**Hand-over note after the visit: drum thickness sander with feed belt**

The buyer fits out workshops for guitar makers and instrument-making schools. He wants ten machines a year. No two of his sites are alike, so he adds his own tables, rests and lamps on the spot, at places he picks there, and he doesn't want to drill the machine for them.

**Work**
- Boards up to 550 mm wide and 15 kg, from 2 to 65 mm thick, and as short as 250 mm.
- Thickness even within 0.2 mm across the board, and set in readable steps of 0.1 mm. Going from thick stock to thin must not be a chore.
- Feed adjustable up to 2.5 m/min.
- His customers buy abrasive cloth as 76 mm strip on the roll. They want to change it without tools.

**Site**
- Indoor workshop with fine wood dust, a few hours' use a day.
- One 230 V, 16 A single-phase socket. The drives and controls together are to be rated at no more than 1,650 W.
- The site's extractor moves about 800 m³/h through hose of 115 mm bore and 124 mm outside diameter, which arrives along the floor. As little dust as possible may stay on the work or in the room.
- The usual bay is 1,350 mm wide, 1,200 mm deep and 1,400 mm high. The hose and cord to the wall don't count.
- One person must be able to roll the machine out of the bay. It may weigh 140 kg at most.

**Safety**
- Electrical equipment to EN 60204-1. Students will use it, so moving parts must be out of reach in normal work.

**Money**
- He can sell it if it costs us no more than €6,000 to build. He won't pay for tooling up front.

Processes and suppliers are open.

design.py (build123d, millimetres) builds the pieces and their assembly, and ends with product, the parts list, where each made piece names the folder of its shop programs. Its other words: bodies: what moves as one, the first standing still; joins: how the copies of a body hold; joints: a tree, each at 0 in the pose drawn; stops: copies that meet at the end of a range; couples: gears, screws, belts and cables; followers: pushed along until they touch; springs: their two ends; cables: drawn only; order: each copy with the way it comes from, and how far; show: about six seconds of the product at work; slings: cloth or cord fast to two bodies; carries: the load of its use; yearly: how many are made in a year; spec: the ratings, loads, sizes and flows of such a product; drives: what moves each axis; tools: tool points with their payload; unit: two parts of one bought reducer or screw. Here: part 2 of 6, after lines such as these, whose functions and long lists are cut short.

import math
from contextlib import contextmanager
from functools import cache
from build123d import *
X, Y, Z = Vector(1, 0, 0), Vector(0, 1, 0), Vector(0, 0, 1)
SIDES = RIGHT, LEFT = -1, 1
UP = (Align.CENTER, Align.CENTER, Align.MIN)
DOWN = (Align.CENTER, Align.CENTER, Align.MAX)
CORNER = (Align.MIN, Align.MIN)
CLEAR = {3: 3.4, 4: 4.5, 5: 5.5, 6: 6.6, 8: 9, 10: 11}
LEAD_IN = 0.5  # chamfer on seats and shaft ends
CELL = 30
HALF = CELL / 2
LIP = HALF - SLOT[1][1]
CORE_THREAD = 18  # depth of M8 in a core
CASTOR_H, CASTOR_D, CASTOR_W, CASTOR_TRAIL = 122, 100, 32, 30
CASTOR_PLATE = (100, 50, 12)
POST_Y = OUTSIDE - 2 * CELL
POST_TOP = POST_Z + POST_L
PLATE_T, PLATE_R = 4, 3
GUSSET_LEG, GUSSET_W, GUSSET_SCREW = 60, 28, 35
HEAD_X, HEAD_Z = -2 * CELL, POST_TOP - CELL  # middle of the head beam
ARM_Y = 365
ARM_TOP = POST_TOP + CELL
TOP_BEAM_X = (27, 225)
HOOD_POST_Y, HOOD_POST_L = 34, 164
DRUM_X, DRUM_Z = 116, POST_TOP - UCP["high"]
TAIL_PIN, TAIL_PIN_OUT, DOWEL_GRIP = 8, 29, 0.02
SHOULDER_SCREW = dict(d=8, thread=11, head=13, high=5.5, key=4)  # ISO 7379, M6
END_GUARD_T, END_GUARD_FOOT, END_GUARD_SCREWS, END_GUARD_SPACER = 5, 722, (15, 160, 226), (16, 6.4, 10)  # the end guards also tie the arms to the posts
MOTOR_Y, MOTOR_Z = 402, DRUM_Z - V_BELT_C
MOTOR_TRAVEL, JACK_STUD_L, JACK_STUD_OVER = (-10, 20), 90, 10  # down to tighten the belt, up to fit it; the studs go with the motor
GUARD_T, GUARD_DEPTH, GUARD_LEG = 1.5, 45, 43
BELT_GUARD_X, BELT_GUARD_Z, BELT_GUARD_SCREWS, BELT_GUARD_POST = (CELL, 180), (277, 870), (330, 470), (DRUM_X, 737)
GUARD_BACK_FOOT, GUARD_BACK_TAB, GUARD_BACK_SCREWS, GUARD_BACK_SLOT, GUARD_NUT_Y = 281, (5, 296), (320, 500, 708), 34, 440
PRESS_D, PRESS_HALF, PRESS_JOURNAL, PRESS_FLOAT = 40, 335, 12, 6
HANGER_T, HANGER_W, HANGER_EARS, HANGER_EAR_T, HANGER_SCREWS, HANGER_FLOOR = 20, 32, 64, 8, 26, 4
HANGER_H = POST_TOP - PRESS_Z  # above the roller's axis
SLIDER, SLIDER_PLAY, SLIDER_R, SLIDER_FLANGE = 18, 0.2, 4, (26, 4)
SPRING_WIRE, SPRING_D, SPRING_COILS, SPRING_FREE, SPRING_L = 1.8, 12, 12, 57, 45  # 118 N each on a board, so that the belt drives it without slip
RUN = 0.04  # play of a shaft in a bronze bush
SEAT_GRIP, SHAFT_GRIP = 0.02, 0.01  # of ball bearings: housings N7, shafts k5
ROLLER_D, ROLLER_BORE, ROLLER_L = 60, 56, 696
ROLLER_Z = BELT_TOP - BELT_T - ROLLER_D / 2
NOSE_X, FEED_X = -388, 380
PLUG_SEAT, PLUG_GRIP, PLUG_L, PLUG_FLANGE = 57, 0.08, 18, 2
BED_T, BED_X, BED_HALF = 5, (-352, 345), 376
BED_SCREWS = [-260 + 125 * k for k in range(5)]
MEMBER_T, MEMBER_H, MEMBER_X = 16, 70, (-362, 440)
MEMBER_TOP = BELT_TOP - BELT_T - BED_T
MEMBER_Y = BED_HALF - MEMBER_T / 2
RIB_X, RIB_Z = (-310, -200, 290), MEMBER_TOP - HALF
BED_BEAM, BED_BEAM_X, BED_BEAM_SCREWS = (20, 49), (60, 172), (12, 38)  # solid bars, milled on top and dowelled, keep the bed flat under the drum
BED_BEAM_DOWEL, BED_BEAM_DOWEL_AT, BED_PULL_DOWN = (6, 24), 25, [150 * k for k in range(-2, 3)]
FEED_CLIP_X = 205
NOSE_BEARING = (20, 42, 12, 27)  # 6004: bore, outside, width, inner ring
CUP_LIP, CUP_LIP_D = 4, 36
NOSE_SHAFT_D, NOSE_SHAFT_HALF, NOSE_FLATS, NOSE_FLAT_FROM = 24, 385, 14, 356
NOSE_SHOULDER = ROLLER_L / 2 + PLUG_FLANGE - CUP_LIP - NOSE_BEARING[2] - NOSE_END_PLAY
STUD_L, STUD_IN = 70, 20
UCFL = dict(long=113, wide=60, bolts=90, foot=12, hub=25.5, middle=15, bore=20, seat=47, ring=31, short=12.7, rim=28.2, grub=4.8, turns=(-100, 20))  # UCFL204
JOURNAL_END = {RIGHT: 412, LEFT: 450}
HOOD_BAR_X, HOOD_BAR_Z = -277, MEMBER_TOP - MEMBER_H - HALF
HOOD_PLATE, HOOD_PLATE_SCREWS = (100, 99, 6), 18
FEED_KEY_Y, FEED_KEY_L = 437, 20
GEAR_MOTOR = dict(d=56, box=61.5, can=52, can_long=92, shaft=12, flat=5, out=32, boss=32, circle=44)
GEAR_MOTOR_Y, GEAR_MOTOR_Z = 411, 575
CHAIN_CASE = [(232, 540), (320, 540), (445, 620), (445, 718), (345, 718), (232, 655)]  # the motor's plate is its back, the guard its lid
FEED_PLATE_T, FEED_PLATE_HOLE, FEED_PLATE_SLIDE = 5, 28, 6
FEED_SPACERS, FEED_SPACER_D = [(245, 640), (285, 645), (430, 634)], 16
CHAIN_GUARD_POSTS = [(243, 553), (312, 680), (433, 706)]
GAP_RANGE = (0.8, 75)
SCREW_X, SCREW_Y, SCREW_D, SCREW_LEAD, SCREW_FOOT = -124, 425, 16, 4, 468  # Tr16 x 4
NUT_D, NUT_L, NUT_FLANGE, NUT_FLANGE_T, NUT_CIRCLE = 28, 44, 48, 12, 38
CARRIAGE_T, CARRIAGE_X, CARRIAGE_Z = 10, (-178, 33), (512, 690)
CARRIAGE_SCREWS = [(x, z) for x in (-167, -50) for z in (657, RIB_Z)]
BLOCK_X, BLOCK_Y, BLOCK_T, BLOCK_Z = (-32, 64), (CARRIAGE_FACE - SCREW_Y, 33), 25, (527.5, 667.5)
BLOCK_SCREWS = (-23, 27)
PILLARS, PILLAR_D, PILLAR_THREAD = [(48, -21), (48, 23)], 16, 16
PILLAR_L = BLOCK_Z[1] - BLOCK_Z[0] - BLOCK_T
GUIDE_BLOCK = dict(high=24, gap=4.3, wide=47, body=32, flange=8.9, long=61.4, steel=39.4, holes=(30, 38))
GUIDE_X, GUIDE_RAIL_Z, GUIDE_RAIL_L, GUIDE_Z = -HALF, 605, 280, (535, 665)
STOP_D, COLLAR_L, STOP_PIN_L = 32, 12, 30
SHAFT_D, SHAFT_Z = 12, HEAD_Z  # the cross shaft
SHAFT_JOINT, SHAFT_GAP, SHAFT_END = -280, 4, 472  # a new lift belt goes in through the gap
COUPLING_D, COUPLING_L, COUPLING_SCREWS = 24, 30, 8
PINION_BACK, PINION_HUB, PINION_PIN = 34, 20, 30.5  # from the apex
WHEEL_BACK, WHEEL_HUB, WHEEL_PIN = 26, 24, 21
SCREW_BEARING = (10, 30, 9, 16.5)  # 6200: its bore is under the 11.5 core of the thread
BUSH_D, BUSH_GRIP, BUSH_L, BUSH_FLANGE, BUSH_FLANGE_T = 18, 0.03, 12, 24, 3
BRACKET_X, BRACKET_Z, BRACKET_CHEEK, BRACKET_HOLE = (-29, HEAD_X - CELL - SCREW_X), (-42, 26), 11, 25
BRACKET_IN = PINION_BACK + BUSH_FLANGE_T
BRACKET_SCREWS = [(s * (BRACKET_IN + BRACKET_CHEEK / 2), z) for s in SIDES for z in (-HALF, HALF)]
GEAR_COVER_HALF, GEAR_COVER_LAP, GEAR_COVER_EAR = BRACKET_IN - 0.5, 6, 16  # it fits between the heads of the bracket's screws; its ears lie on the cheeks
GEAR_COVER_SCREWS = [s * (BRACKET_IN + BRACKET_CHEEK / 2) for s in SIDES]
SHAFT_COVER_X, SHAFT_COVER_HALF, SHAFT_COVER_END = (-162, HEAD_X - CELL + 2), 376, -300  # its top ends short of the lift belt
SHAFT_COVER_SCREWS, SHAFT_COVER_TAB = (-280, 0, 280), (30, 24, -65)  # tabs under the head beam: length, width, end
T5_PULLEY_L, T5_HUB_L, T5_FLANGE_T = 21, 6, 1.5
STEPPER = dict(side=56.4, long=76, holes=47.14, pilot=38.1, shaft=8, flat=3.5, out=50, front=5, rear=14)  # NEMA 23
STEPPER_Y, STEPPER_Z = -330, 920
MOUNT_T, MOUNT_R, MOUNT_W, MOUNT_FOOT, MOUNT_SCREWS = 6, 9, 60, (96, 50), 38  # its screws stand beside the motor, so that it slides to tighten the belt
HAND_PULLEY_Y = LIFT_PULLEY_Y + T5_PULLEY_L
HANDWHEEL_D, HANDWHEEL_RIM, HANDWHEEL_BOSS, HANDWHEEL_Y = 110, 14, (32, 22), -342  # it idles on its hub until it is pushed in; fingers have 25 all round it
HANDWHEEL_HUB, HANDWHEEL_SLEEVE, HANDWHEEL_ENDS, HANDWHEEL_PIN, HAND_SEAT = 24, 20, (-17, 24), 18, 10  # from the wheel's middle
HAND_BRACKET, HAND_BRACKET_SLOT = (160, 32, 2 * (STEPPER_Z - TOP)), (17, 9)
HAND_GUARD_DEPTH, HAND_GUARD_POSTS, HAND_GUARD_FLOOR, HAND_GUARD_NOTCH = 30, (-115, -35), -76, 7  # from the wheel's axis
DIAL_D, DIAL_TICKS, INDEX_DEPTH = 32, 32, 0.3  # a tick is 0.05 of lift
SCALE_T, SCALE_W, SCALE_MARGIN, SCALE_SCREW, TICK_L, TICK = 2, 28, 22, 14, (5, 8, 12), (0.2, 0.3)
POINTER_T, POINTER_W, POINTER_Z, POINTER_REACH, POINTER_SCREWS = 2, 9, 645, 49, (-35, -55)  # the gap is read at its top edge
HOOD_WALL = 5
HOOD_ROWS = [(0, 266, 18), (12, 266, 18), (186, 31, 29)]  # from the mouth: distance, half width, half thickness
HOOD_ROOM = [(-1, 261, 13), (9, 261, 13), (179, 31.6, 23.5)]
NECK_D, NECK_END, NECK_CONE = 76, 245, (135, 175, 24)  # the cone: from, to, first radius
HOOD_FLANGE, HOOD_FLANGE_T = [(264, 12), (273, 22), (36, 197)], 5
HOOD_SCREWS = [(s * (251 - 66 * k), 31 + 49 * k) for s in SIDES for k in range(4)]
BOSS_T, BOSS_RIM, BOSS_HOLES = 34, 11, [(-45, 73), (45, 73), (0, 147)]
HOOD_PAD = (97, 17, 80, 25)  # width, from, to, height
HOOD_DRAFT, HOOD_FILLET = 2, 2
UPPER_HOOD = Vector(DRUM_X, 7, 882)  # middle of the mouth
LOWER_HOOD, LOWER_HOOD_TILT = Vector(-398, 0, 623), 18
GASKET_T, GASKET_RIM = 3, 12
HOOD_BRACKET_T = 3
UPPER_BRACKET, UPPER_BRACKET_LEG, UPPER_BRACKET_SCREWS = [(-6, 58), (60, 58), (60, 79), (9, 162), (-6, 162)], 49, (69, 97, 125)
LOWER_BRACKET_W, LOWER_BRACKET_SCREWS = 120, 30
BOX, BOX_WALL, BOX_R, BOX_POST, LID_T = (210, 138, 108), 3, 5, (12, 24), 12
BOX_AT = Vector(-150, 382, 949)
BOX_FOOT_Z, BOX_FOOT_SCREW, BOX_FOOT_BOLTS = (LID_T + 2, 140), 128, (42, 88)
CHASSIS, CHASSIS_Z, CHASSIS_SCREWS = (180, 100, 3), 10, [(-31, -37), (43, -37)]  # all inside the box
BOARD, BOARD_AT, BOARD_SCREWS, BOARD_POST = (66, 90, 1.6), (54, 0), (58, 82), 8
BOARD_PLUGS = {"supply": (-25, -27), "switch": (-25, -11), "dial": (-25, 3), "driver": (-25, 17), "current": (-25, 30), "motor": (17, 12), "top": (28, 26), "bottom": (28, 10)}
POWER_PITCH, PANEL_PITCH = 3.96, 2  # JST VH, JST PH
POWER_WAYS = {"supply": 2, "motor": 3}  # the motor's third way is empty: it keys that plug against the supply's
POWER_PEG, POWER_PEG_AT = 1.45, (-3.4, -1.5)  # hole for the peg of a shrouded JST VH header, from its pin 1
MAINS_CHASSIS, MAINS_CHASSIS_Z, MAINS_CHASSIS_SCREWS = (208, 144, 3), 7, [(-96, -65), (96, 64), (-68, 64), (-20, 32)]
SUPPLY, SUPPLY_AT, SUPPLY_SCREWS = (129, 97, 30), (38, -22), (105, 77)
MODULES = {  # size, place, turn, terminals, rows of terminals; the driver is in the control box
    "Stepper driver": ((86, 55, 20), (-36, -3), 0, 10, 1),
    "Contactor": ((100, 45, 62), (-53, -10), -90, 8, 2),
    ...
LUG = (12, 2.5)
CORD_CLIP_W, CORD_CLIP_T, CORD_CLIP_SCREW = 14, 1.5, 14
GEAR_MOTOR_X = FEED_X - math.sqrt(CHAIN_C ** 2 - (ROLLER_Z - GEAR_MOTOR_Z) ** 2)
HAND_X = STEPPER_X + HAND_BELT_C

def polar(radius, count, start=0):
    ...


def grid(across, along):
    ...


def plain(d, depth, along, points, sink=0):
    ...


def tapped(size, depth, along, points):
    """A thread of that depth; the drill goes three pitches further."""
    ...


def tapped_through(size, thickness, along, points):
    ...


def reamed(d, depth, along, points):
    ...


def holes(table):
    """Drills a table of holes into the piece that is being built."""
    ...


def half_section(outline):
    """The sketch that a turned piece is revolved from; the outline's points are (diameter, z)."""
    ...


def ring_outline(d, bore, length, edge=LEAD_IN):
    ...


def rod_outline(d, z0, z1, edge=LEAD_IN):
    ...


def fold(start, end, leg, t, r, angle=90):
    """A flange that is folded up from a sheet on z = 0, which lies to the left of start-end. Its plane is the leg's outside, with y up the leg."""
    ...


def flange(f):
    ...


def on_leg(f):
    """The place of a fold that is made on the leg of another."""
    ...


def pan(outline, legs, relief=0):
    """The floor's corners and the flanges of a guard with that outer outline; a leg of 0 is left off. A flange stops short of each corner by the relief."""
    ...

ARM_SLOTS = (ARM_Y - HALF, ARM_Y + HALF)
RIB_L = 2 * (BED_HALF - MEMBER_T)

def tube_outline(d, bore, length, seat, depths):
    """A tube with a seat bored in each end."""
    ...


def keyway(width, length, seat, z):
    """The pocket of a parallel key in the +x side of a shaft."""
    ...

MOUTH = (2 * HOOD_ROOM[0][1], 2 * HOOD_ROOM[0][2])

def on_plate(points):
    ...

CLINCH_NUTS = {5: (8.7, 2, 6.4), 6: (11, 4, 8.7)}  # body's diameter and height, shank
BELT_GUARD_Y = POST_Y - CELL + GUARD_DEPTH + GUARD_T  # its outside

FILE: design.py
BELT_GUARD_FLOOR, BELT_GUARD_FOLDS = pan([(BELT_GUARD_X[u], BELT_GUARD_Z[v]) for u, v in ((0, 0), (1, 0), (1, 1), (0, 1))], (0, GUARD_LEG, GUARD_LEG, GUARD_LEG))


def make_belt_guard():
    """It slides down over its back, which shuts the inner side and the bottom."""
    with BuildPart() as guard:
        with BuildSketch():
            Polygon(*BELT_GUARD_FLOOR, align=None)
            with Locations(BELT_GUARD_POST):
                Circle(CLEAR[4] / 2, mode=Mode.SUBTRACT)
        extrude(amount=GUARD_T)
        add([flange(f) for f in BELT_GUARD_FOLDS])
        holes(plain(CLEAR[5], 2 * GUARD_T, -X, [(BELT_GUARD_X[1], z, BELT_GUARD_Y - GUARD_NUT_Y) for z in BELT_GUARD_SCREWS]))
    return guard.part


GUARD_BACK_Y, GUARD_BACK_X = POST_Y - CELL - GUARD_T, BELT_GUARD_X[1] - GUARD_T
GUARD_BACK_FLOOR, GUARD_BACK_FOLDS = pan([(-GUARD_BACK_X, GUARD_BACK_FOOT), (-CELL, GUARD_BACK_FOOT), (-CELL, END_GUARD_FOOT + GUARD_T), (-GUARD_BACK_X, END_GUARD_FOOT + GUARD_T)], (GUARD_LEG, 0, 0, GUARD_LEG))


def make_belt_guard_back():
    """Its x is the machine's -X; the left end guard carries it on upward."""
    with BuildPart() as back:
        with BuildSketch():
            Polygon(*GUARD_BACK_FLOOR, align=None)
            with Locations((-GUARD_BACK_TAB[0], GUARD_BACK_TAB[1])):  # it lies on the post
                Rectangle(2 * CELL, GUARD_BACK_FLOOR[2].Y - GUARD_BACK_TAB[1], align=(Align.MAX, Align.MIN))
            with Locations(*[(-HALF, z) for z in GUARD_BACK_SCREWS]):
                Circle(CLEAR[6] / 2, mode=Mode.SUBTRACT)
            with Locations((-DRUM_X, MOTOR_Z + sum(MOTOR_TRAVEL) / 2)):
                SlotCenterToCenter(MOTOR_TRAVEL[1] - MOTOR_TRAVEL[0], GUARD_BACK_SLOT, rotation=90, mode=Mode.SUBTRACT)
        extrude(amount=GUARD_T)
        add([flange(f) for f in GUARD_BACK_FOLDS])
        holes(plain(CLINCH_NUTS[5][2], 2 * GUARD_T, X, [(-GUARD_BACK_X, z, GUARD_NUT_Y - GUARD_BACK_Y) for z in BELT_GUARD_SCREWS]))
    return back.part


# ======== Pressure rollers

HANGER_FOOT = -SLIDER / 2 - HANGER_FLOOR
HANGER_HOLES = (plain(SPRING_D + 1, SLIDER + HANGER_FLOOR + SPRING_L, Y, [(0, HANGER_FOOT, HANGER_T / 2)])
                + plain(CLEAR[6], HANGER_EAR_T + 1, -Y, [(s * HANGER_SCREWS, HANGER_H, HANGER_T / 2) for s in SIDES]))


def hanger_outline():
    neck = HANGER_H - HANGER_EAR_T
    half = [(HANGER_W / 2, HANGER_FOOT), (HANGER_W / 2, neck), (HANGER_EARS / 2, neck), (HANGER_EARS / 2, HANGER_H)]
    with BuildSketch() as outline:
        Polygon(*half, *[(-x, y) for x, y in half[::-1]], align=None)
        fillet(outline.vertices().group_by(Axis.Y)[0] + outline.vertices().group_by(Axis.Y)[1].sort_by(Axis.X)[1:3], SLIDER_R)
    return outline.sketch


def hanger_window():
    with BuildSketch() as window:
        with Locations((0, PRESS_FLOAT / 2)):
            RectangleRounded(SLIDER + SLIDER_PLAY, SLIDER + PRESS_FLOAT, SLIDER_R)
    return window.sketch


@cache
def make_roller_hanger():
    with BuildPart() as hanger:
        extrude(hanger_outline(), amount=HANGER_T, dir=Z)
        extrude(hanger_window(), amount=HANGER_T, dir=Z, mode=Mode.SUBTRACT)
        holes(HANGER_HOLES)
    return hanger.part


def slider_outline(width):
    with BuildSketch() as outline:
        RectangleRounded(width, SLIDER, SLIDER_R)
    return outline.sketch


@cache
def make_roller_bush():
    with BuildPart() as bush:
        extrude(slider_outline(SLIDER), amount=HANGER_T, dir=Z)
        extrude(slider_outline(SLIDER_FLANGE[0]), amount=SLIDER_FLANGE[1], dir=-Z)
        holes(reamed(PRESS_JOURNAL, SLIDER_FLANGE[1] + HANGER_T + 1, Z, [(0, 0, -SLIDER_FLANGE[1])]))
    return bush.part


@cache
def make_roller_spring():
    with BuildPart() as spring:
        Cylinder(SPRING_D / 2, SPRING_L, align=UP)
        Cylinder(SPRING_D / 2 - SPRING_WIRE, SPRING_L, align=UP, mode=Mode.SUBTRACT)
    return spring.part


# ======== Conveyor

def on_member(points):
    return [(x, MEMBER_T / 2, z - ROLLER_Z) for x, z in points]


FLANGE_BOLTS = [(FEED_X + s * UCFL["bolts"] / 2, ROLLER_Z) for s in SIDES]
HOOD_PLATE_M6 = [(RIB_X[0] + s * HOOD_PLATE_SCREWS, RIB_Z) for s in SIDES]
BED_BEAM_BOLTS = [(x, MEMBER_TOP - z) for x in BED_BEAM_X for z in BED_BEAM_SCREWS]
MEMBER_HOLES = (plain(CLEAR[8], MEMBER_T + 1, -Y, on_member([(x, RIB_Z) for x in RIB_X] + BED_BEAM_BOLTS))
                + reamed(BED_BEAM_DOWEL[0], MEMBER_T + 2, -Y, on_member([(x, MEMBER_TOP - BED_BEAM_DOWEL_AT) for x in BED_BEAM_X]))
                + plain(UCFL["bore"] + 5, MEMBER_T + 1, -Y, on_member([(FEED_X, ROLLER_Z)]))
                + tapped_through(10, MEMBER_T, -Y, on_member(FLANGE_BOLTS))
                + tapped_through(8, MEMBER_T, -Y, on_member(CARRIAGE_SCREWS + FEED_SPACERS))
                + tapped_through(6, MEMBER_T, -Y, on_member(HOOD_PLATE_M6))
                + tapped(8, STUD_IN + 2.5, X, [(MEMBER_X[0], 0, 0)])
                + tapped(6, 12, Z, [(FEED_CLIP_X - CORD_CLIP_SCREW, 0, MEMBER_TOP - MEMBER_H - ROLLER_Z)])
                + tapped(5, 13, -Z, [(x, 0, MEMBER_TOP - ROLLER_Z) for x in BED_SCREWS]))


@cache
def make_side_member():
    with BuildPart() as member:
        with Locations((MEMBER_X[0], 0, MEMBER_TOP - ROLLER_Z)):
            Box(MEMBER_X[1] - MEMBER_X[0], MEMBER_T, MEMBER_H, align=(Align.MIN, Align.CENTER, Align.MAX))
        holes(MEMBER_HOLES)
    return member.part


BED_BEAM_HOLES = ([hole for s in SIDES for hole in tapped(8, CORE_THREAD, -Y * s, [(0, s * RIB_L / 2, -z) for z in BED_BEAM_SCREWS])]
                  + [hole for s in SIDES for hole in reamed(BED_BEAM_DOWEL[0] - DOWEL_GRIP, BED_BEAM_DOWEL[1] / 2 + 2, -Y * s, [(0, s * RIB_L / 2, -BED_BEAM_DOWEL_AT)])]
                  + tapped(5, 13, -Z, [(0, y, 0) for y in BED_PULL_DOWN]))


@cache
def make_bed_beam():
    with BuildPart() as beam:
        Box(BED_BEAM[0], RIB_L, BED_BEAM[1], align=DOWN)
        holes(BED_BEAM_HOLES)
    return beam.part


BED_BEAM_PULLS = [(x, y) for x in BED_BEAM_X for y in BED_PULL_DOWN]
BED_HOLES = plain(CLEAR[5], BED_T + 1, -Z, [(x, s * MEMBER_Y, BED_T) for x in BED_SCREWS for s in SIDES] + [(x, y, BED_T) for x, y in BED_BEAM_PULLS], sink=11.2)


def make_bed_plate():
    with BuildPart() as plate:
        with BuildSketch():
            with Locations((sum(BED_X) / 2, 0)):
                RectangleRounded(BED_X[1] - BED_X[0], 2 * BED_HALF, PLATE_R)
        extrude(amount=BED_T)
        holes(BED_HOLES)
    return plate.part


ROLLER_TUBE = tube_outline(ROLLER_D, ROLLER_BORE, ROLLER_L, PLUG_SEAT, [PLUG_L + 2] * 2)
PLUG_D = PLUG_SEAT + PLUG_GRIP
PLUG = [(PLUG_D - 1, -PLUG_L), (PLUG_D, LEAD_IN - PLUG_L), (PLUG_D, 0), (ROLLER_D, 0), (ROLLER_D, PLUG_FLANGE)]  # z = 0 is the tube's end
CUP_FLOOR, CUP_SEAT = PLUG_FLANGE - CUP_LIP, NOSE_BEARING[1] - SEAT_GRIP / 2  # the tube squeezes the cup too
CUP = PLUG + [(CUP_LIP_D, PLUG_FLANGE), (CUP_LIP_D, CUP_FLOOR), (CUP_SEAT, CUP_FLOOR), (CUP_SEAT, LEAD_IN - PLUG_L), (CUP_SEAT + 1, -PLUG_L)]
JOURNALS = {s: [(0, -PLUG_L), *PLUG, (UCFL["bore"], PLUG_FLANGE), *rod_outline(UCFL["bore"], 0, JOURNAL_END[s] - ROLLER_L / 2)[3:]] for s in SIDES}


@cache
def make_roller_tube():
    with BuildPart() as tube:
        revolve(half_section(ROLLER_TUBE), Axis.Z)
    return tube.part


@cache
def make_bearing_cup():
    with BuildPart() as cup:
        revolve(half_section(CUP), Axis.Z)
    return cup.part


def make_idle_journal():
    with BuildPart() as journal:
        revolve(half_section(JOURNALS[RIGHT]), Axis.Z)
    return journal.part


def make_drive_journal():
    with BuildPart() as journal:
        revolve(half_section(JOURNALS[LEFT]), Axis.Z)
        add(keyway(6, FEED_KEY_L, UCFL["bore"], FEED_KEY_Y - ROLLER_L / 2), mode=Mode.SUBTRACT)
    return journal.part


NOSE_SEAT = NOSE_BEARING[0] + SHAFT_GRIP
NOSE_END = [(NOSE_SHAFT_D, NOSE_SHOULDER), (NOSE_SEAT, NOSE_SHOULDER), *rod_outline(NOSE_SEAT, 0, NOSE_SHAFT_HALF)[3:]]
NOSE_SHAFT = [(d, -z) for d, z in NOSE_END[::-1]] + NOSE_END
NOSE_HOLES = plain(8.5, NOSE_FLATS + 1, -X, [(NOSE_FLATS / 2, 0, s * MEMBER_Y) for s in SIDES])


def make_nose_shaft():
    with BuildPart() as shaft:
        revolve(half_section(NOSE_SHAFT), Axis.Z)
        with Locations(*[(u * (NOSE_FLATS + NOSE_SHAFT_D) / 2, 0, s * (NOSE_FLAT_FROM + NOSE_SHAFT_HALF) / 2) for u in SIDES for s in SIDES]):
            Box(NOSE_SHAFT_D, NOSE_SHAFT_D, NOSE_SHAFT_HALF - NOSE_FLAT_FROM, mode=Mode.SUBTRACT)  # seats for the take-up nuts
        holes(NOSE_HOLES)
    return shaft.part


@cache
def make_hood_plate():
    with BuildPart() as plate:
        with BuildSketch():
            RectangleRounded(*HOOD_PLATE[:2], PLATE_R, align=(Align.MIN, Align.MAX))
            for size, points in ((8, [(RIB_X[0], RIB_Z), (HOOD_BAR_X, HOOD_BAR_Z)]), (6, HOOD_PLATE_M6)):
                with Locations(*[(x - MEMBER_X[0], z - MEMBER_TOP) for x, z in points]):
                    Circle(CLEAR[size] / 2, mode=Mode.SUBTRACT)
        extrude(amount=HOOD_PLATE[2])
    return plate.part


def from_gear_motor(points):
    return [(x - GEAR_MOTOR_X, z - GEAR_MOTOR_Z) for x, z in points]


GEAR_MOTOR_SCREWS = polar(GEAR_MOTOR["circle"] / 2, 4, 45)
FEED_PLATE_HOLES = (tapped_through(4, FEED_PLATE_T, Z, on_plate(from_gear_motor(CHAIN_GUARD_POSTS)))
                    + plain(CLEAR[5], FEED_PLATE_T + 1, Z, [(x, y, 0) for x, y in GEAR_MOTOR_SCREWS]))


def make_feed_motor_plate():
    with BuildPart() as plate:
        with BuildSketch() as outline:
            Polygon(*from_gear_motor(CHAIN_CASE), align=None)
            fillet(outline.vertices(), PLATE_R)
            Circle(GEAR_MOTOR["boss"] / 2 + 0.2, mode=Mode.SUBTRACT)
            with Locations(*from_gear_motor([(FEED_X, ROLLER_Z)])):
                Circle(FEED_PLATE_HOLE / 2, mode=Mode.SUBTRACT)
            with Locations(*from_gear_motor(FEED_SPACERS)):
                SlotCenterToCenter(FEED_PLATE_SLIDE, CLEAR[8], rotation=90, mode=Mode.SUBTRACT)  # the chain is tightened here
        extrude(amount=FEED_PLATE_T)
        holes(FEED_PLATE_HOLES)
    return plate.part


FEED_SPACER = ring_outline(FEED_SPACER_D, CLEAR[8], GEAR_MOTOR_Y - BED_HALF)


@cache
def make_feed_motor_spacer():
    with BuildPart() as spacer:
        revolve(half_section(FEED_SPACER), Axis.Z)
    return spacer.part


CHAIN_GUARD_FLOOR, CHAIN_GUARD_FOLDS = pan(from_gear_motor(CHAIN_CASE), [GUARD_LEG] * len(CHAIN_CASE), GUARD_T)


def make_chain_guard():
    with BuildPart() as guard:
        with BuildSketch():
            Polygon(*CHAIN_GUARD_FLOOR, align=None)
            with Locations(*from_gear_motor(CHAIN_GUARD_POSTS)):
                Circle(CLEAR[4] / 2, mode=Mode.SUBTRACT)
        extrude(amount=GUARD_T)
        add([flange(f) for f in CHAIN_GUARD_FOLDS])
    return guard.part


# ======== Lift

BLOCK_BOLTS = [(SCREW_X + x, z) for x in BLOCK_SCREWS for z in BLOCK_Z]
GUIDE_BOLTS = [(GUIDE_X + x, z + u) for z in GUIDE_Z for u, x in grid(*GUIDE_BLOCK["holes"])]
CARRIAGE_HOLES = {s: tapped_through(6, CARRIAGE_T, Z, [(x, z - CARRIAGE_Z[0], 0) for x, z in BLOCK_BOLTS])
                  + plain(CLEAR[5], CARRIAGE_T + 1, -Z * s, [(x, z - CARRIAGE_Z[0], CARRIAGE_T * (s == LEFT)) for x, z in GUIDE_BOLTS], sink=11.2) for s in SIDES}  # sunk toward the bed
CARRIAGE_HOLES[RIGHT] += tapped(4, 10, -X, [(CARRIAGE_X[1], POINTER_Z + z - CARRIAGE_Z[0], CARRIAGE_T / 2) for z in POINTER_SCREWS])


def carriage_plate(s):
    with BuildPart() as plate:
        with BuildSketch():
            with Locations((CARRIAGE_X[0], 0)):
                RectangleRounded(CARRIAGE_X[1] - CARRIAGE_X[0], CARRIAGE_Z[1] - CARRIAGE_Z[0], 5, align=CORNER)
            with Locations(*[(x, z - CARRIAGE_Z[0]) for x, z in CARRIAGE_SCREWS]):
                Circle(CLEAR[8] / 2, mode=Mode.SUBTRACT)
        extrude(amount=CARRIAGE_T)
        holes(CARRIAGE_HOLES[s])
    return plate.part


def make_right_carriage_plate():
    return carriage_plate(RIGHT)


def make_left_carriage_plate():
    return carriage_plate(LEFT)


NUT_SCREWS = polar(NUT_CIRCLE / 2, 4, 45)
BLOCK_W = BLOCK_Y[1] - BLOCK_Y[0]
BLOCK_HOLES = (plain(CLEAR[8], BLOCK_T + 1, -Z, [(x, y, BLOCK_T / 2) for x, y in PILLARS]) + tapped_through(5, BLOCK_T, -Z, [(x, y, BLOCK_T / 2) for x, y in NUT_SCREWS])
               + plain(CLEAR[6], BLOCK_W + 1, -Y, [(x, BLOCK_Y[1], 0) for x in BLOCK_SCREWS]))


@cache
def make_carriage_block():
    with BuildPart() as block:
        with Locations((BLOCK_X[0], BLOCK_Y[0], 0)):
            Box(BLOCK_X[1] - BLOCK_X[0], BLOCK_W, BLOCK_T, align=(Align.MIN, Align.MIN, Align.CENTER))
        Hole(NUT_D / 2)
        chamfer(block.edges().filter_by(GeomType.CIRCLE), LEAD_IN)
        holes(BLOCK_HOLES)
    return block.part


PILLAR = rod_outline(PILLAR_D, 0, PILLAR_L)
PILLAR_HOLES = tapped(8, PILLAR_THREAD, Z, [(0, 0, 0)]) + tapped(8, PILLAR_THREAD, -Z, [(0, 0, PILLAR_L)])


@cache
def make_carriage_pillar():
    with BuildPart() as pillar:
        revolve(half_section(PILLAR), Axis.Z)
        holes(PILLAR_HOLES)
    return pillar.part


PIN_D = 3
STOP_COLLAR = ring_outline(STOP_D, SCREW_D, COLLAR_L)
STOP_COLLAR_HOLES = plain(PIN_D, STOP_D + 1, -X, [(STOP_D / 2, 0, COLLAR_L / 2)])
SHAFT_COLLAR = ring_outline(COUPLING_D, SHAFT_D, COLLAR_L)
SHAFT_COLLAR_HOLES = tapped_through(5, (COUPLING_D - SHAFT_D) / 2 + 1, -X, [(COUPLING_D / 2, 0, COLLAR_L / 2)])
COUPLING = ring_outline(COUPLING_D, SHAFT_D, COUPLING_L)
COUPLING_HOLES = tapped_through(5, (COUPLING_D - SHAFT_D) / 2 + 1, -X, [(COUPLING_D / 2, 0, COUPLING_L / 2 + s * COUPLING_SCREWS) for s in SIDES])


@cache
def make_stop_collar():
    with BuildPart() as collar:
        revolve(half_section(STOP_COLLAR), Axis.Z)
        holes(STOP_COLLAR_HOLES)
    return collar.part


@cache
def make_shaft_collar():
    with BuildPart() as collar:
        revolve(half_section(SHAFT_COLLAR), Axis.Z)
        holes(SHAFT_COLLAR_HOLES)
    return collar.part


def make_coupling():
    with BuildPart() as sleeve:
        revolve(half_section(COUPLING), Axis.Z)
        holes(COUPLING_HOLES)
    return sleeve.part


CROSS_SHAFT_Y = {RIGHT: (-SHAFT_END, SHAFT_JOINT - SHAFT_GAP / 2), LEFT: (SHAFT_JOINT + SHAFT_GAP / 2, SHAFT_END)}
CROSS_SHAFTS = {s: rod_outline(SHAFT_D - RUN, 0, y1 - y0) for s, (y0, y1) in CROSS_SHAFT_Y.items()}
CROSS_SHAFT_HOLES = {s: plain(PIN_D, SHAFT_D + 1, -X, [(SHAFT_D / 2, 0, s * SCREW_Y - PINION_PIN - CROSS_SHAFT_Y[s][0])]) for s in SIDES}


def make_short_cross_shaft():
    with BuildPart() as shaft:
        revolve(half_section(CROSS_SHAFTS[RIGHT]), Axis.Z)
        holes(CROSS_SHAFT_HOLES[RIGHT])
    return shaft.part


def make_long_cross_shaft():
    with BuildPart() as shaft:
        revolve(half_section(CROSS_SHAFTS[LEFT]), Axis.Z)
        holes(CROSS_SHAFT_HOLES[LEFT])
    return shaft.part


BRACKET_HALF, BRACKET_SEAT = BRACKET_IN + BRACKET_CHEEK, SCREW_BEARING[1] - SEAT_GRIP
BRACKET_L = BRACKET_X[1] - BRACKET_X[0]
BRACKET_HOLES = (reamed(BUSH_D, 2 * BRACKET_HALF + 2, -Y, [(0, BRACKET_HALF, 0)])
                 + plain(CLEAR[6], BRACKET_L + 1, X, [(BRACKET_X[0], y, z) for y, z in BRACKET_SCREWS])
                 + tapped(4, 10, X, [(BRACKET_X[0], y, 0) for y in GEAR_COVER_SCREWS]))


@cache
def make_gear_bracket():
    with BuildPart() as bracket:
        with Locations((BRACKET_X[0], 0, BRACKET_Z[0])):
            Box(BRACKET_L, 2 * BRACKET_HALF, BRACKET_Z[1] - BRACKET_Z[0], align=(Align.MIN, Align.CENTER, Align.MIN))
        with Locations((0, 0, -WHEEL_BACK)):
            Box(2 * BRACKET_L, 2 * BRACKET_IN, 2 * BRACKET_L, align=UP, mode=Mode.SUBTRACT)  # room for the gears
            CounterBoreHole(BRACKET_HOLE / 2, BRACKET_SEAT / 2, SCREW_BEARING[2])
        chamfer(bracket.edges().filter_by(GeomType.CIRCLE).sort_by(Axis.Z)[-1], LEAD_IN)
        holes(BRACKET_HOLES)
    return bracket.part


GEAR_COVER_KNEE = BRACKET_Z[1] - GUARD_T
GEAR_COVER_FOLDS = [fold((GEAR_COVER_HALF, GEAR_COVER_KNEE), (-GEAR_COVER_HALF, GEAR_COVER_KNEE), BRACKET_L - GUARD_T - 0.5, GUARD_T, GUARD_T)]


@cache
def make_gear_cover():
    """It shuts the gear bracket in front and on top; its x and y are the machine's Y and Z."""
    with BuildPart() as cover:
        with BuildSketch():
            with Locations((0, GEAR_COVER_KNEE)):
                Rectangle(2 * GEAR_COVER_HALF, GEAR_COVER_KNEE + WHEEL_BACK + GEAR_COVER_LAP, align=(Align.CENTER, Align.MAX))
            Rectangle(2 * BRACKET_HALF, GEAR_COVER_EAR)
            with Locations(*[(y, 0) for y in GEAR_COVER_SCREWS]):
                Circle(CLEAR[4] / 2, mode=Mode.SUBTRACT)
        extrude(amount=GUARD_T)
        add(flange(GEAR_COVER_FOLDS[0]))
    return cover.part


SHAFT_COVER_Z = HEAD_Z - CELL - GUARD_T  # its underside
SHAFT_COVER_FRONT, SHAFT_COVER_LEG = SHAFT_COVER_X[0] + 2 * GUARD_T, POST_TOP - 2 - SHAFT_COVER_Z - 4 * GUARD_T
SHAFT_COVER_FOLD = fold((SHAFT_COVER_FRONT, SHAFT_COVER_HALF), (SHAFT_COVER_FRONT, -SHAFT_COVER_HALF), SHAFT_COVER_LEG, GUARD_T, GUARD_T)
SHAFT_COVER_KNEE = fold((0, SHAFT_COVER_LEG), (SHAFT_COVER_END - SHAFT_COVER_HALF, SHAFT_COVER_LEG), HEAD_X - CELL - 0.5 - SHAFT_COVER_FRONT, GUARD_T, GUARD_T)


def make_cross_shaft_cover():
    """With the head beam it shuts in the cross shaft between the gear brackets."""
    length, width, end = SHAFT_COVER_TAB
    with BuildPart() as cover:
        with BuildSketch():
            with Locations((SHAFT_COVER_FRONT, 0)):
                Rectangle(SHAFT_COVER_X[1] - SHAFT_COVER_FRONT, 2 * SHAFT_COVER_HALF, align=(Align.MIN, Align.CENTER))
            with Locations(*[(end, y) for y in SHAFT_COVER_SCREWS]):
                Rectangle(length, width, align=(Align.MAX, Align.CENTER))
            with Locations(*[(HEAD_X - HALF, y) for y in SHAFT_COVER_SCREWS]):
                Circle(CLEAR[6] / 2, mode=Mode.SUBTRACT)
        extrude(amount=GUARD_T)
        add(flange(SHAFT_COVER_FOLD))
        with Locations(on_leg(SHAFT_COVER_FOLD)):
            add(flange(SHAFT_COVER_KNEE))
    return cover.part


MOUNT_KNEE = ARM_TOP + MOUNT_T + MOUNT_R - STEPPER_Z
MOUNT_FOLDS = [fold((-MOUNT_W / 2, MOUNT_KNEE), (MOUNT_W / 2, MOUNT_KNEE), ARM_Y + MOUNT_FOOT[1] / 2 + STEPPER_Y - MOUNT_R, MOUNT_T, MOUNT_R)]
MOUNT_HOLES = tapped_through(5, MOUNT_T, Z, on_plate(grid(STEPPER["holes"], STEPPER["holes"])))


def make_lift_motor_mount():
    foot = MOUNT_FOLDS[0]
    with BuildPart() as mount:
        with BuildSketch() as outline:
            Rectangle(MOUNT_W, -2 * MOUNT_KNEE)
            fillet(outline.vertices().group_by(Axis.Y)[-1], PLATE_R)
            Circle(STEPPER["pilot"] / 2 + 0.1, mode=Mode.SUBTRACT)
        extrude(amount=MOUNT_T)
        add(flange(foot))
        with BuildSketch(foot["plane"]):
            with Locations((MOUNT_W / 2, foot["leg"])):
                RectangleRounded(*MOUNT_FOOT, PLATE_R, align=(Align.CENTER, Align.MAX))
        extrude(amount=-MOUNT_T)
        holes(MOUNT_HOLES + plain(CLEAR[6], MOUNT_T, Y, [(s * MOUNT_SCREWS, ARM_TOP - STEPPER_Z, y + STEPPER_Y + MOUNT_T) for y in ARM_SLOTS for s in SIDES]))
    return mount.part


HAND_STEP_Y = HAND_PULLEY_Y + T5_PULLEY_L  # the shaft's shoulder
HAND_BRACKET_Y = HAND_STEP_Y + 0.2 + BUSH_FLANGE_T + HAND_BRACKET[1] / 2
DIAL_Y = 2 * HAND_BRACKET_Y - HAND_STEP_Y
HAND_BRACKET_FRONT = TOP_BEAM_X[1] - CELL - HAND_X
HAND_BRACKET_SCREWS = [TOP_BEAM_X[1] + x - HAND_X for x in (-HALF, HALF)]

HAND_BRACKET_HOLES = reamed(BUSH_D, HAND_BRACKET[1] + 2, -Y, [(0, HAND_BRACKET[1] / 2, 0)]) + tapped(4, 10, Y, [(x, -HAND_BRACKET[1] / 2, 0) for x in HAND_GUARD_POSTS])


def make_handwheel_bracket():
    with BuildPart() as bracket:
        with Locations((HAND_BRACKET_FRONT, 0, 0)):
            Box(*HAND_BRACKET, align=(Align.MIN, Align.CENTER, Align.CENTER))
        with BuildSketch():
            with Locations(*[(x, 0) for x in HAND_BRACKET_SCREWS]):
                SlotOverall(*HAND_BRACKET_SLOT)  # the belt is tightened here
        extrude(amount=HAND_BRACKET[2], both=True, mode=Mode.SUBTRACT)
        with Locations(Pos(0, 0, HAND_BRACKET[2] / 2) * Rot(0, 45, 0)):  # the index for the dial
            Box(INDEX_DEPTH * math.sqrt(2), HAND_BRACKET[1], INDEX_DEPTH * math.sqrt(2), mode=Mode.SUBTRACT)
        holes(HAND_BRACKET_HOLES)
    return bracket.part


HAND_GUARD_REAR, HAND_GUARD_HALF = HAND_BRACKET_FRONT + HAND_BRACKET[0], HAND_BRACKET[2] / 2 - 0.5
HAND_GUARD_FOLDS = [fold(start, end, HAND_GUARD_DEPTH - 2, GUARD_T, GUARD_T) for start, end in (
    ((HAND_GUARD_REAR, -HAND_GUARD_HALF), (HAND_GUARD_REAR, HAND_GUARD_HALF)), ((HAND_GUARD_REAR, HAND_GUARD_HALF), (HAND_GUARD_FLOOR, HAND_GUARD_HALF)),
    ((HAND_BRACKET_FRONT, -HAND_GUARD_HALF), (HAND_GUARD_REAR, -HAND_GUARD_HALF)))]


def make_handwheel_belt_guard():
    """With the bracket it shuts in the pulley beside the wheel; its y is the machine's -Z."""
    with BuildPart() as guard:
        with BuildSketch():
            with Locations((HAND_BRACKET_FRONT, 0)):
                Rectangle(HAND_BRACKET[0], 2 * HAND_GUARD_HALF, align=(Align.MIN, Align.CENTER))
            with Locations((HAND_GUARD_FLOOR - 2 * GUARD_T, HAND_GUARD_NOTCH)):  # it comes off over the top beam's screws
                Rectangle(HAND_BRACKET[0], HAND_GUARD_HALF, align=(Align.MAX, Align.MIN), mode=Mode.SUBTRACT)
            Circle(HAND_SEAT / 2 + 1, mode=Mode.SUBTRACT)
            with Locations(*[(x, 0) for x in HAND_GUARD_POSTS]):
                Circle(CLEAR[4] / 2, mode=Mode.SUBTRACT)
        extrude(amount=GUARD_T)
        add([flange(f) for f in HAND_GUARD_FOLDS])
    return guard.part


HAND_STEP = DIAL_Y + COLLAR_L - HAND_STEP_Y  # from the dial's end
HAND_SHAFT = rod_outline(SHAFT_D - RUN, 0, HAND_STEP)[:5] + [(HAND_SEAT, HAND_STEP)] + rod_outline(HAND_SEAT, 0, DIAL_Y + COLLAR_L - HANDWHEEL_Y - HANDWHEEL_ENDS[0])[3:]
HAND_SHAFT_HOLES = plain(PIN_D, HAND_SEAT + 1, -X, [(HAND_SEAT / 2, 0, DIAL_Y + COLLAR_L - HANDWHEEL_Y - HANDWHEEL_PIN)])


def make_handwheel_shaft():
    with BuildPart() as shaft:
        revolve(half_section(HAND_SHAFT), Axis.Z)
        holes(HAND_SHAFT_HOLES)
    return shaft.part


TICKS = [(y, TICK_L[(y % 5 == 0) + (y % 10 == 0)]) for y in range(GAP_RANGE[1] + 1)]  # place down the scale, length
SCALE_SCREWS = (-SCALE_SCREW, GAP_RANGE[1] + SCALE_SCREW)


def make_gap_scale():
    with BuildPart() as strip:
        with BuildSketch():
            with Locations((0, -SCALE_MARGIN)):
                RectangleRounded(SCALE_W, GAP_RANGE[1] + 2 * SCALE_MARGIN, PLATE_R, align=(Align.CENTER, Align.MIN))
            with Locations(*[(0, y) for y in SCALE_SCREWS]):
                Circle(CLEAR[6] / 2, mode=Mode.SUBTRACT)
        extrude(amount=SCALE_T)
        with BuildSketch(Plane.XY.offset(SCALE_T)):
            for y, length in TICKS:
                with Locations((0, y)):
                    Rectangle(length, TICK[0], align=(Align.MIN, Align.CENTER))
        extrude(amount=-TICK[1], mode=Mode.SUBTRACT)
    return strip.part


def make_pointer():
    foot = POINTER_SCREWS[1] - POINTER_W / 2
    with BuildPart() as pointer:
        with BuildSketch():
            Polygon((POINTER_W / 2, 0), (-POINTER_REACH, 0), (-POINTER_REACH, -POINTER_T), (-POINTER_W / 2, POINTER_SCREWS[0] / 2), (-POINTER_W / 2, foot), (POINTER_W / 2, foot), align=None)
            with Locations(*[(0, y) for y in POINTER_SCREWS]):
                Circle(CLEAR[4] / 2, mode=Mode.SUBTRACT)
        extrude(amount=POINTER_T)
    return pointer.part


# ======== Dust hoods

HOOD_LEAN = math.tan(math.radians(HOOD_DRAFT))
PLAIN_HOOD_HOLES = plain(CLEAR[4], HOOD_FLANGE_T + 1, Z, [(x, y, 0) for x, y in HOOD_SCREWS])
TAPPED_HOOD_HOLES = PLAIN_HOOD_HOLES + tapped_through(6, BOSS_T - HOOD_ROOM[0][2] - 3, -Z, [(x, y, BOSS_T) for x, y in BOSS_HOLES])


def hood_fan(rows):
    with BuildPart() as fan:
        for y, half, thick in rows:
            with BuildSketch(Plane.XZ.offset(-y)):
                SlotOverall(2 * half, 2 * thick)
        loft(ruled=True)
    return fan.part


def hood_neck(wall):
    start, end, first = NECK_CONE
    with BuildPart() as neck:
        with BuildSketch():
            Polygon((0, start), (first - wall, start), (NECK_D / 2 - wall, end), (NECK_D / 2 - wall, NECK_END + wall), (0, NECK_END + wall), align=None)
        revolve(axis=Axis.Y)
    return neck.part


def hood_room():
    return hood_fan(HOOD_ROOM) + hood_neck(HOOD_WALL)


@cache
def hood_outside():
    """One half, lying on its joint face, with the mouth on y = 0."""
    width, y0, y1, high = HOOD_PAD
    with BuildPart() as half:
        add(hood_fan(HOOD_ROWS))
        with BuildSketch(Plane.XY.offset(HOOD_FLANGE_T)):  # the low pad between boss and mouth
            with Locations((0, (y0 + y1) / 2)):
                RectangleRounded(width, y1 - y0, 8)
        extrude(amount=high - HOOD_FLANGE_T, taper=HOOD_DRAFT)
        fillet(half.edges(Select.NEW), HOOD_FILLET)
        fillet(half.faces().filter_by(Plane.XY).filter_by_position(Axis.Z, high - 0.1, high + 0.1).edges(), 0.9)
        for z in (HOOD_FLANGE_T, BOSS_T):  # the triangular boss
            with BuildSketch(Plane.XY.offset(z)):
                Polygon(*BOSS_HOLES, align=None)
                offset(amount=BOSS_RIM + 4 * HOOD_LEAN * (BOSS_T - z))
        loft(ruled=True)
        fillet(half.edges(Select.NEW), HOOD_FILLET)
        fillet(half.edges().group_by(Axis.Z)[-1], HOOD_FILLET)
        add(hood_neck(0))
        split(bisect_by=Plane.XY)
        with BuildSketch():
            Polygon(*HOOD_FLANGE, *[(-x, y) for x, y in HOOD_FLANGE[::-1]], align=None)
        extrude(amount=HOOD_FLANGE_T, taper=HOOD_DRAFT)
        fillet(half.edges(Select.NEW).filter_by_position(Axis.Z, 1, HOOD_FLANGE_T + 1).sort_by(SortBy.LENGTH)[-2:], HOOD_FILLET)
        split(bisect_by=Plane(origin=(0, 0, 0), z_dir=(0, 1, -HOOD_LEAN)))  # draft at the mouth and at the neck's end
        split(bisect_by=Plane(origin=(0, NECK_END, 0), z_dir=(0, -1, -HOOD_LEAN)))
    return half.part


def hood_half(table):
    with BuildPart() as half:
        add(hood_outside())
        add(hood_room(), mode=Mode.SUBTRACT)
        holes(table)
    return half.part


@cache
def make_plain_hood_half():
    return hood_half(PLAIN_HOOD_HOLES)


@cache
def make_tapped_hood_half():
    return hood_half(TAPPED_HOOD_HOLES)


def make_hood_gasket():
    with BuildPart() as gasket:
        with BuildSketch():
            SlotOverall(MOUTH[0] + 2 * GASKET_RIM, MOUTH[1] + 2 * GASKET_RIM)
            SlotOverall(*MOUTH, mode=Mode.SUBTRACT)
        extrude(amount=GASKET_T)
    return gasket.part


HOOD_POST_X = TOP_BEAM_X[0] + HALF
UPPER_BRACKET_FOLDS = [fold(UPPER_BRACKET[-1], UPPER_BRACKET[0], UPPER_BRACKET_LEG, HOOD_BRACKET_T, HOOD_BRACKET_T)]
UPPER_BRACKET_HOLES = (plain(CLEAR[6], HOOD_BRACKET_T + 1, Z, [(x, y, 0) for x, y in (*BOSS_HOLES[1:], (0, BOSS_HOLES[0][1]))])
                       + plain(CLEAR[6], HOOD_BRACKET_T + 1, X, [(UPPER_HOOD.Y - HOOD_POST_Y + HALF, y, DRUM_X - BOSS_T - HOOD_POST_X) for y in UPPER_BRACKET_SCREWS]))


def make_upper_hood_bracket():
    with BuildPart() as bracket:
        with BuildSketch() as outline:
            Polygon(*UPPER_BRACKET, align=None)
            fillet(outline.vertices().sort_by(Axis.X)[2:], 8)
        extrude(amount=HOOD_BRACKET_T)
        add(flange(UPPER_BRACKET_FOLDS[0]))
        holes(UPPER_BRACKET_HOLES)
    return bracket.part


LOWER_WAY = -Z.rotate(Axis.Y, LOWER_HOOD_TILT)  # from the mouth to the neck
LOWER_BACK = X.rotate(Axis.Y, LOWER_HOOD_TILT)
LOWER_BRACKET_Z = HOOD_BAR_Z - HALF
LOWER_KNEE = (LOWER_BRACKET_Z - (LOWER_HOOD + LOWER_BACK * BOSS_T).Z) / LOWER_WAY.Z  # from the mouth
LOWER_SETBACK = 2 * HOOD_BRACKET_T * math.tan(math.radians(90 - LOWER_HOOD_TILT) / 2)
LOWER_BRACKET_X = (LOWER_HOOD + LOWER_BACK * BOSS_T + LOWER_WAY * LOWER_KNEE).X + LOWER_SETBACK
LOWER_LEG_HOLES = [(LOWER_BRACKET_W / 2 + x, y - LOWER_KNEE - LOWER_SETBACK) for x, y in BOSS_HOLES]
LOWER_BRACKET_FOLDS = [fold((0, LOWER_BRACKET_W / 2), (0, -LOWER_BRACKET_W / 2), LOWER_LEG_HOLES[2][1] + BOSS_RIM, HOOD_BRACKET_T, HOOD_BRACKET_T, 90 - LOWER_HOOD_TILT)]


def make_lower_hood_bracket():
    f = LOWER_BRACKET_FOLDS[0]
    with BuildPart() as bracket:
        with BuildSketch():
            Rectangle(HOOD_BAR_X + HALF - LOWER_BRACKET_X, LOWER_BRACKET_W, align=(Align.MIN, Align.CENTER))
            with Locations(*[(HOOD_BAR_X - LOWER_BRACKET_X, s * LOWER_BRACKET_SCREWS) for s in SIDES]):
                Circle(CLEAR[6] / 2, mode=Mode.SUBTRACT)
        extrude(amount=HOOD_BRACKET_T)
        add(flange(f))
        with BuildSketch(f["plane"]):
            with Locations(*LOWER_LEG_HOLES):
                Circle(CLEAR[6] / 2)
            with Locations((0, f["leg"]), (LOWER_BRACKET_W, f["leg"])):  # the leg tapers as the boss does
                Polygon((-BOSS_HOLES[1][0], 0), (0, BOSS_HOLES[0][1] - BOSS_HOLES[2][1]), (BOSS_HOLES[1][0], 0), align=None)
        extrude(amount=-HOOD_BRACKET_T, mode=Mode.SUBTRACT)
    return bracket.part


# ======== Control box and mains box: foot, chassis and board

BOX_FOOT_T = BOX_AT.Z - BOX[1] / 2 - ARM_TOP
BOX_FOOT_POINTS = [(BOX_AT.X + z, y) for z in BOX_FOOT_BOLTS for y in ARM_SLOTS]
BOX_FOOT_HOLES = plain(CLEAR[5], BOX_FOOT_T + 1, Z, on_plate(BOX_FOOT_POINTS), sink=11.2)


def make_box_foot():
    with BuildPart() as foot:
        with BuildSketch():
            with Locations((BOX_AT.X + sum(BOX_FOOT_Z) / 2, ARM_Y)):
                RectangleRounded(BOX_FOOT_Z[1] - BOX_FOOT_Z[0], 2 * CELL, PLATE_R)
            with Locations(*[(BOX_AT.X + BOX_FOOT_SCREW, y) for y in ARM_SLOTS]):
                Circle(CLEAR[6] / 2, mode=Mode.SUBTRACT)
        extrude(amount=BOX_FOOT_T)
        holes(BOX_FOOT_HOLES)
    return foot.part


def module_place(name):
    _, (x, y), turn, *_ = MODULES[name]
    return Pos(x, y, 0) * Rot(0, 0, turn)


def module_screws(name):
    return [(module_place(name) * Pos(s * (MODULES[name][0][0] + LUG[0]) / 2, 0, 0)).position for s in SIDES]


DRIVER_NAME, *MAINS_MODULES = MODULES
BOARD_HOLES = [(BOARD_AT[0] + x, BOARD_AT[1] + y) for x, y in grid(*BOARD_SCREWS)]
SUPPLY_HOLES = [(SUPPLY_AT[0] + x, SUPPLY_AT[1] + y) for x, y in grid(*SUPPLY_SCREWS)]
CHASSIS_HOLES = tapped_through(4, CHASSIS[2], Z, on_plate(CHASSIS_SCREWS)) + tapped_through(3, CHASSIS[2], Z, module_screws(DRIVER_NAME) + on_plate(BOARD_HOLES))
MAINS_CHASSIS_HOLES = (tapped_through(3, MAINS_CHASSIS[2], Z, [p for name in MAINS_MODULES for p in module_screws(name)])
                       + plain(CLEAR[3], MAINS_CHASSIS[2] + 1, Z, on_plate(SUPPLY_HOLES)) + plain(CLEAR[4], MAINS_CHASSIS[2] + 1, Z, on_plate(MAINS_CHASSIS_SCREWS)))


def chassis(size, table):
    with BuildPart() as plate:
        with BuildSketch():
            RectangleRounded(*size[:2], PLATE_R)
        extrude(amount=size[2])
        holes(table)
    return plate.part


def make_chassis():
    return chassis(CHASSIS, CHASSIS_HOLES)


def make_mains_chassis():
    return chassis(MAINS_CHASSIS, MAINS_CHASSIS_HOLES)


def make_control_board():
    with BuildPart() as board:
        with BuildSketch():
            Rectangle(*BOARD[:2])
            with GridLocations(*BOARD_SCREWS, 2, 2):
                Circle(1.6, mode=Mode.SUBTRACT)
            with Locations(*[Vector(BOARD_PLUGS[plug]) - Y * (ways - 1) * POWER_PITCH / 2 + POWER_PEG_AT for plug, ways in POWER_WAYS.items()]):
                Circle(POWER_PEG / 2, mode=Mode.SUBTRACT)
        extrude(amount=BOARD[2])
    return board.part


# ======== Bought: fasteners

HEADS = {  # head's diameter and height, key
    "Cap": {4: (7, 4, 3), 5: (8.5, 5, 4), 6: (10, 6, 5), 8: (13, 8, 6), 10: (16, 10, 8)},  # ISO 4762
    "Button": {4: (7.6, 2.2, 2.5), 5: (9.5, 2.75, 3), 6: (10.5, 3.3, 4), 8: (14, 4.4, 5)},  # ISO 7380
    "Pan": {3: (5.6, 2.4, 2)},  # ISO 7045
    "Sunk": {5: (11.2, 3.1, 3)},  # ISO 10642
}
CAPTIVE_WASHER = {6: (12, 1.6), 8: (20, 2)}
NUTS = {3: (5.5, 2.4), 4: (7, 3.2), 5: (8, 4.7), 6: (10, 5.2), 8: (13, 6.8), 16: (22, 5)}  # across flats, height
LOCK_NUTS = {4: 5}  # height over the nylon insert
WIDE_WASHER = (22, 6.6, 2)  # ISO 7094: it bridges a slot and bears on the profile's webs
SLOT_NUT = (14, 16, 6.3)
STANDOFFS = {3: (6, 5.5), 4: (8, 10)}  # length of the stud, depth of the tapped end


def hexagon_socket(key, top, depth):
    with BuildPart() as socket:
        with BuildSketch(Plane.XY.offset(top)):
            RegularPolygon(key / 2, 6, major_radius=False)
        extrude(amount=-depth)
    return socket.part


@cache
def make_screw(kind, d, length):
    """The head bears on z = 0 and the shank points down. A washer screw is a cap screw with a captive washer."""
    head, high, key = HEADS["Cap" if kind == "Washer" else kind][d]
    washer, lift = CAPTIVE_WASHER[d] if kind == "Washer" else (head, 0)
    top, tip = 0 if kind == "Sunk" else lift + high, lift - length
    with BuildPart() as screw:
        with BuildSketch(Plane.XZ):
            with BuildLine():
                Polyline((0, top), (0, tip), (0.4 * d, tip), (d / 2, tip + 0.1 * d), (d / 2, -high if kind == "Sunk" else 0), (washer / 2, 0))
                if kind in ("Button", "Pan"):
                    Line((head / 2, 0), (head / 2, 0.2 * high))
                    RadiusArc((head / 2, 0.2 * high), (0.65 * key, top), -0.55 * head)
                    Line((0.65 * key, top), (0, top))
                elif kind == "Sunk":
                    Line((head / 2, 0), (0, 0))
                else:
                    Polyline((washer / 2, 0), *([(washer / 2, lift), (head / 2, lift)] if lift else []), (head / 2, top - 0.4), (head / 2 - 0.4, top), (0, top))
            make_face()
        revolve(axis=Axis.Z)
        add(hexagon_socket(key, top, 0.55 * high), mode=Mode.SUBTRACT)
    return screw.part


@cache
def make_set_screw(d, length):
    with BuildPart() as screw:
        revolve(half_section(rod_outline(d, -length, 0, 0.1 * d)), Axis.Z)
        add(hexagon_socket(d / 2, 0, 0.4 * length), mode=Mode.SUBTRACT)
    return screw.part


@cache
def make_nut(d):
    flats, high = NUTS[d]
    with BuildPart() as nut:
        with BuildSketch():
            RegularPolygon(flats / 2, 6, major_radius=False)
            Circle(d / 2, mode=Mode.SUBTRACT)
        extrude(amount=high)
    return nut.part


@cache
def make_lock_nut(d):
    flats, high = NUTS[d]
    with BuildPart() as nut:
        add(make_nut(d))
        revolve(half_section([(d, high), (0.94 * flats, high), (0.8 * flats, LOCK_NUTS[d]), (d, LOCK_NUTS[d])]), Axis.Z)
    return nut.part


@cache
def make_clinch_nut(d):
    body, high, shank = CLINCH_NUTS[d]
    with BuildPart() as nut:
        revolve(half_section([(d, -0.9), (shank, -0.9), (shank, 0), (body, 0), (body, high), (d, high)]), Axis.Z)
    return nut.part


@cache
def make_shoulder_screw(length):
    """The shoulder bears on z = 0."""
    d, tip, head, top = SHOULDER_SCREW["d"], -SHOULDER_SCREW["thread"], SHOULDER_SCREW["head"], length + SHOULDER_SCREW["high"]
    with BuildPart() as screw:
        revolve(half_section([*rod_outline(6, tip, 0)[:3], (6, 0), (d, 0), (d, length), (head, length), *rod_outline(head, length, top)[3:]]), Axis.Z)
        add(hexagon_socket(SHOULDER_SCREW["key"], top, 0.6 * SHOULDER_SCREW["high"]), mode=Mode.SUBTRACT)
    return screw.part


@cache
def make_standoff(d, length):
    stud, depth = STANDOFFS[d]
    with BuildPart() as standoff:
        with BuildSketch():
            RegularPolygon(NUTS[d][0] / 2, 6, major_radius=False)
        extrude(amount=length)
        revolve(half_section(rod_outline(d, -stud, 1, 0.1 * d)), Axis.Z)
        holes(plain(d, depth, -Z, [(0, 0, length)]))
    return standoff.part


@cache
def make_rod(d, z0, z1):
    with BuildPart() as rod:
        revolve(half_section(rod_outline(d, z0, z1, 0.6)), Axis.Z)
    return rod.part


@cache
def make_slot_nut(d):
    """Slides into slot 8 along x; z = 0 is the profile's face."""
    length, width, depth = SLOT_NUT
    half = [(3.9, -0.5), (3.9, -LIP), (width / 2, -LIP), (width / 2, 1.2 - depth), (width / 2 - 1.2, -depth)]
    with BuildPart() as nut:  # the leaf spring that keeps it in its place is left off
        with BuildSketch(Plane.YZ):
            Polygon(*half, *[(-u, v) for u, v in half[::-1]], align=None)
        extrude(amount=length / 2, both=True)
        Hole(d / 2)
    return nut.part


@cache
def make_gusset():
    with BuildPart() as gusset:
        with BuildSketch():
            Polygon((0, 0), (GUSSET_LEG, 0), (GUSSET_LEG, PLATE_T + 1), (PLATE_T + 1, GUSSET_LEG), (0, GUSSET_LEG), align=None)
        extrude(amount=GUSSET_W / 2, both=True)
        with Locations((PLATE_T, PLATE_T, 0)):
            Box(GUSSET_LEG, GUSSET_LEG, GUSSET_W - 6, align=(Align.MIN, Align.MIN, Align.CENTER), mode=Mode.SUBTRACT)
        holes(plain(CLEAR[6], PLATE_T, Y, [(GUSSET_SCREW, 0, 0)]) + plain(CLEAR[6], PLATE_T, X, [(0, GUSSET_SCREW, 0)]))
    return gusset.part


@cache
def make_key(width, height, length):
    with BuildPart() as key:
        with BuildSketch():
            SlotOverall(length, width)
        extrude(amount=height)
    return key.part


@cache
def make_spring_pin(length):
    with BuildPart() as pin:
        Cylinder(PIN_D / 2, length, align=DOWN)
        chamfer(pin.edges().filter_by(GeomType.CIRCLE), 0.6, 0.3)
        Hole(PIN_D / 2 - 0.6)
        Box(0.36, PIN_D, length, align=(Align.CENTER, Align.MAX, Align.MAX), mode=Mode.SUBTRACT)
    return pin.part


@cache
def make_ring(d, bore, length):
    with BuildPart() as ring:
        revolve(half_section(ring_outline(d, bore, length, 0.3)), Axis.Z)
    return ring.part


# ======== Bought: castors

CASTOR_AXLE = Vector(CASTOR_TRAIL, 0, CASTOR_D / 2 - CASTOR_H)
CASTOR_HEAD, CASTOR_FORK, CASTOR_STEM = (50, 5), 2.5, CASTOR_PLATE[2] - 0.5
BRAKE_PEDAL, BRAKE_TILT = (76, 14, 16), 35  # length, width, and how far its two treads stand out


@cache
def make_castor_head():
    d, high = CASTOR_HEAD
    under = -high - CASTOR_FORK - 0.4
    with BuildPart() as head:
        revolve(half_section([(0, under - 2), (17, under - 2), (17, under), (12, under), (12, -high), (d, -high), (d, -2), (d - 4, 0), (10, 0), *rod_outline(10, 0, CASTOR_STEM)[3:]]), Axis.Z)
    return head.part
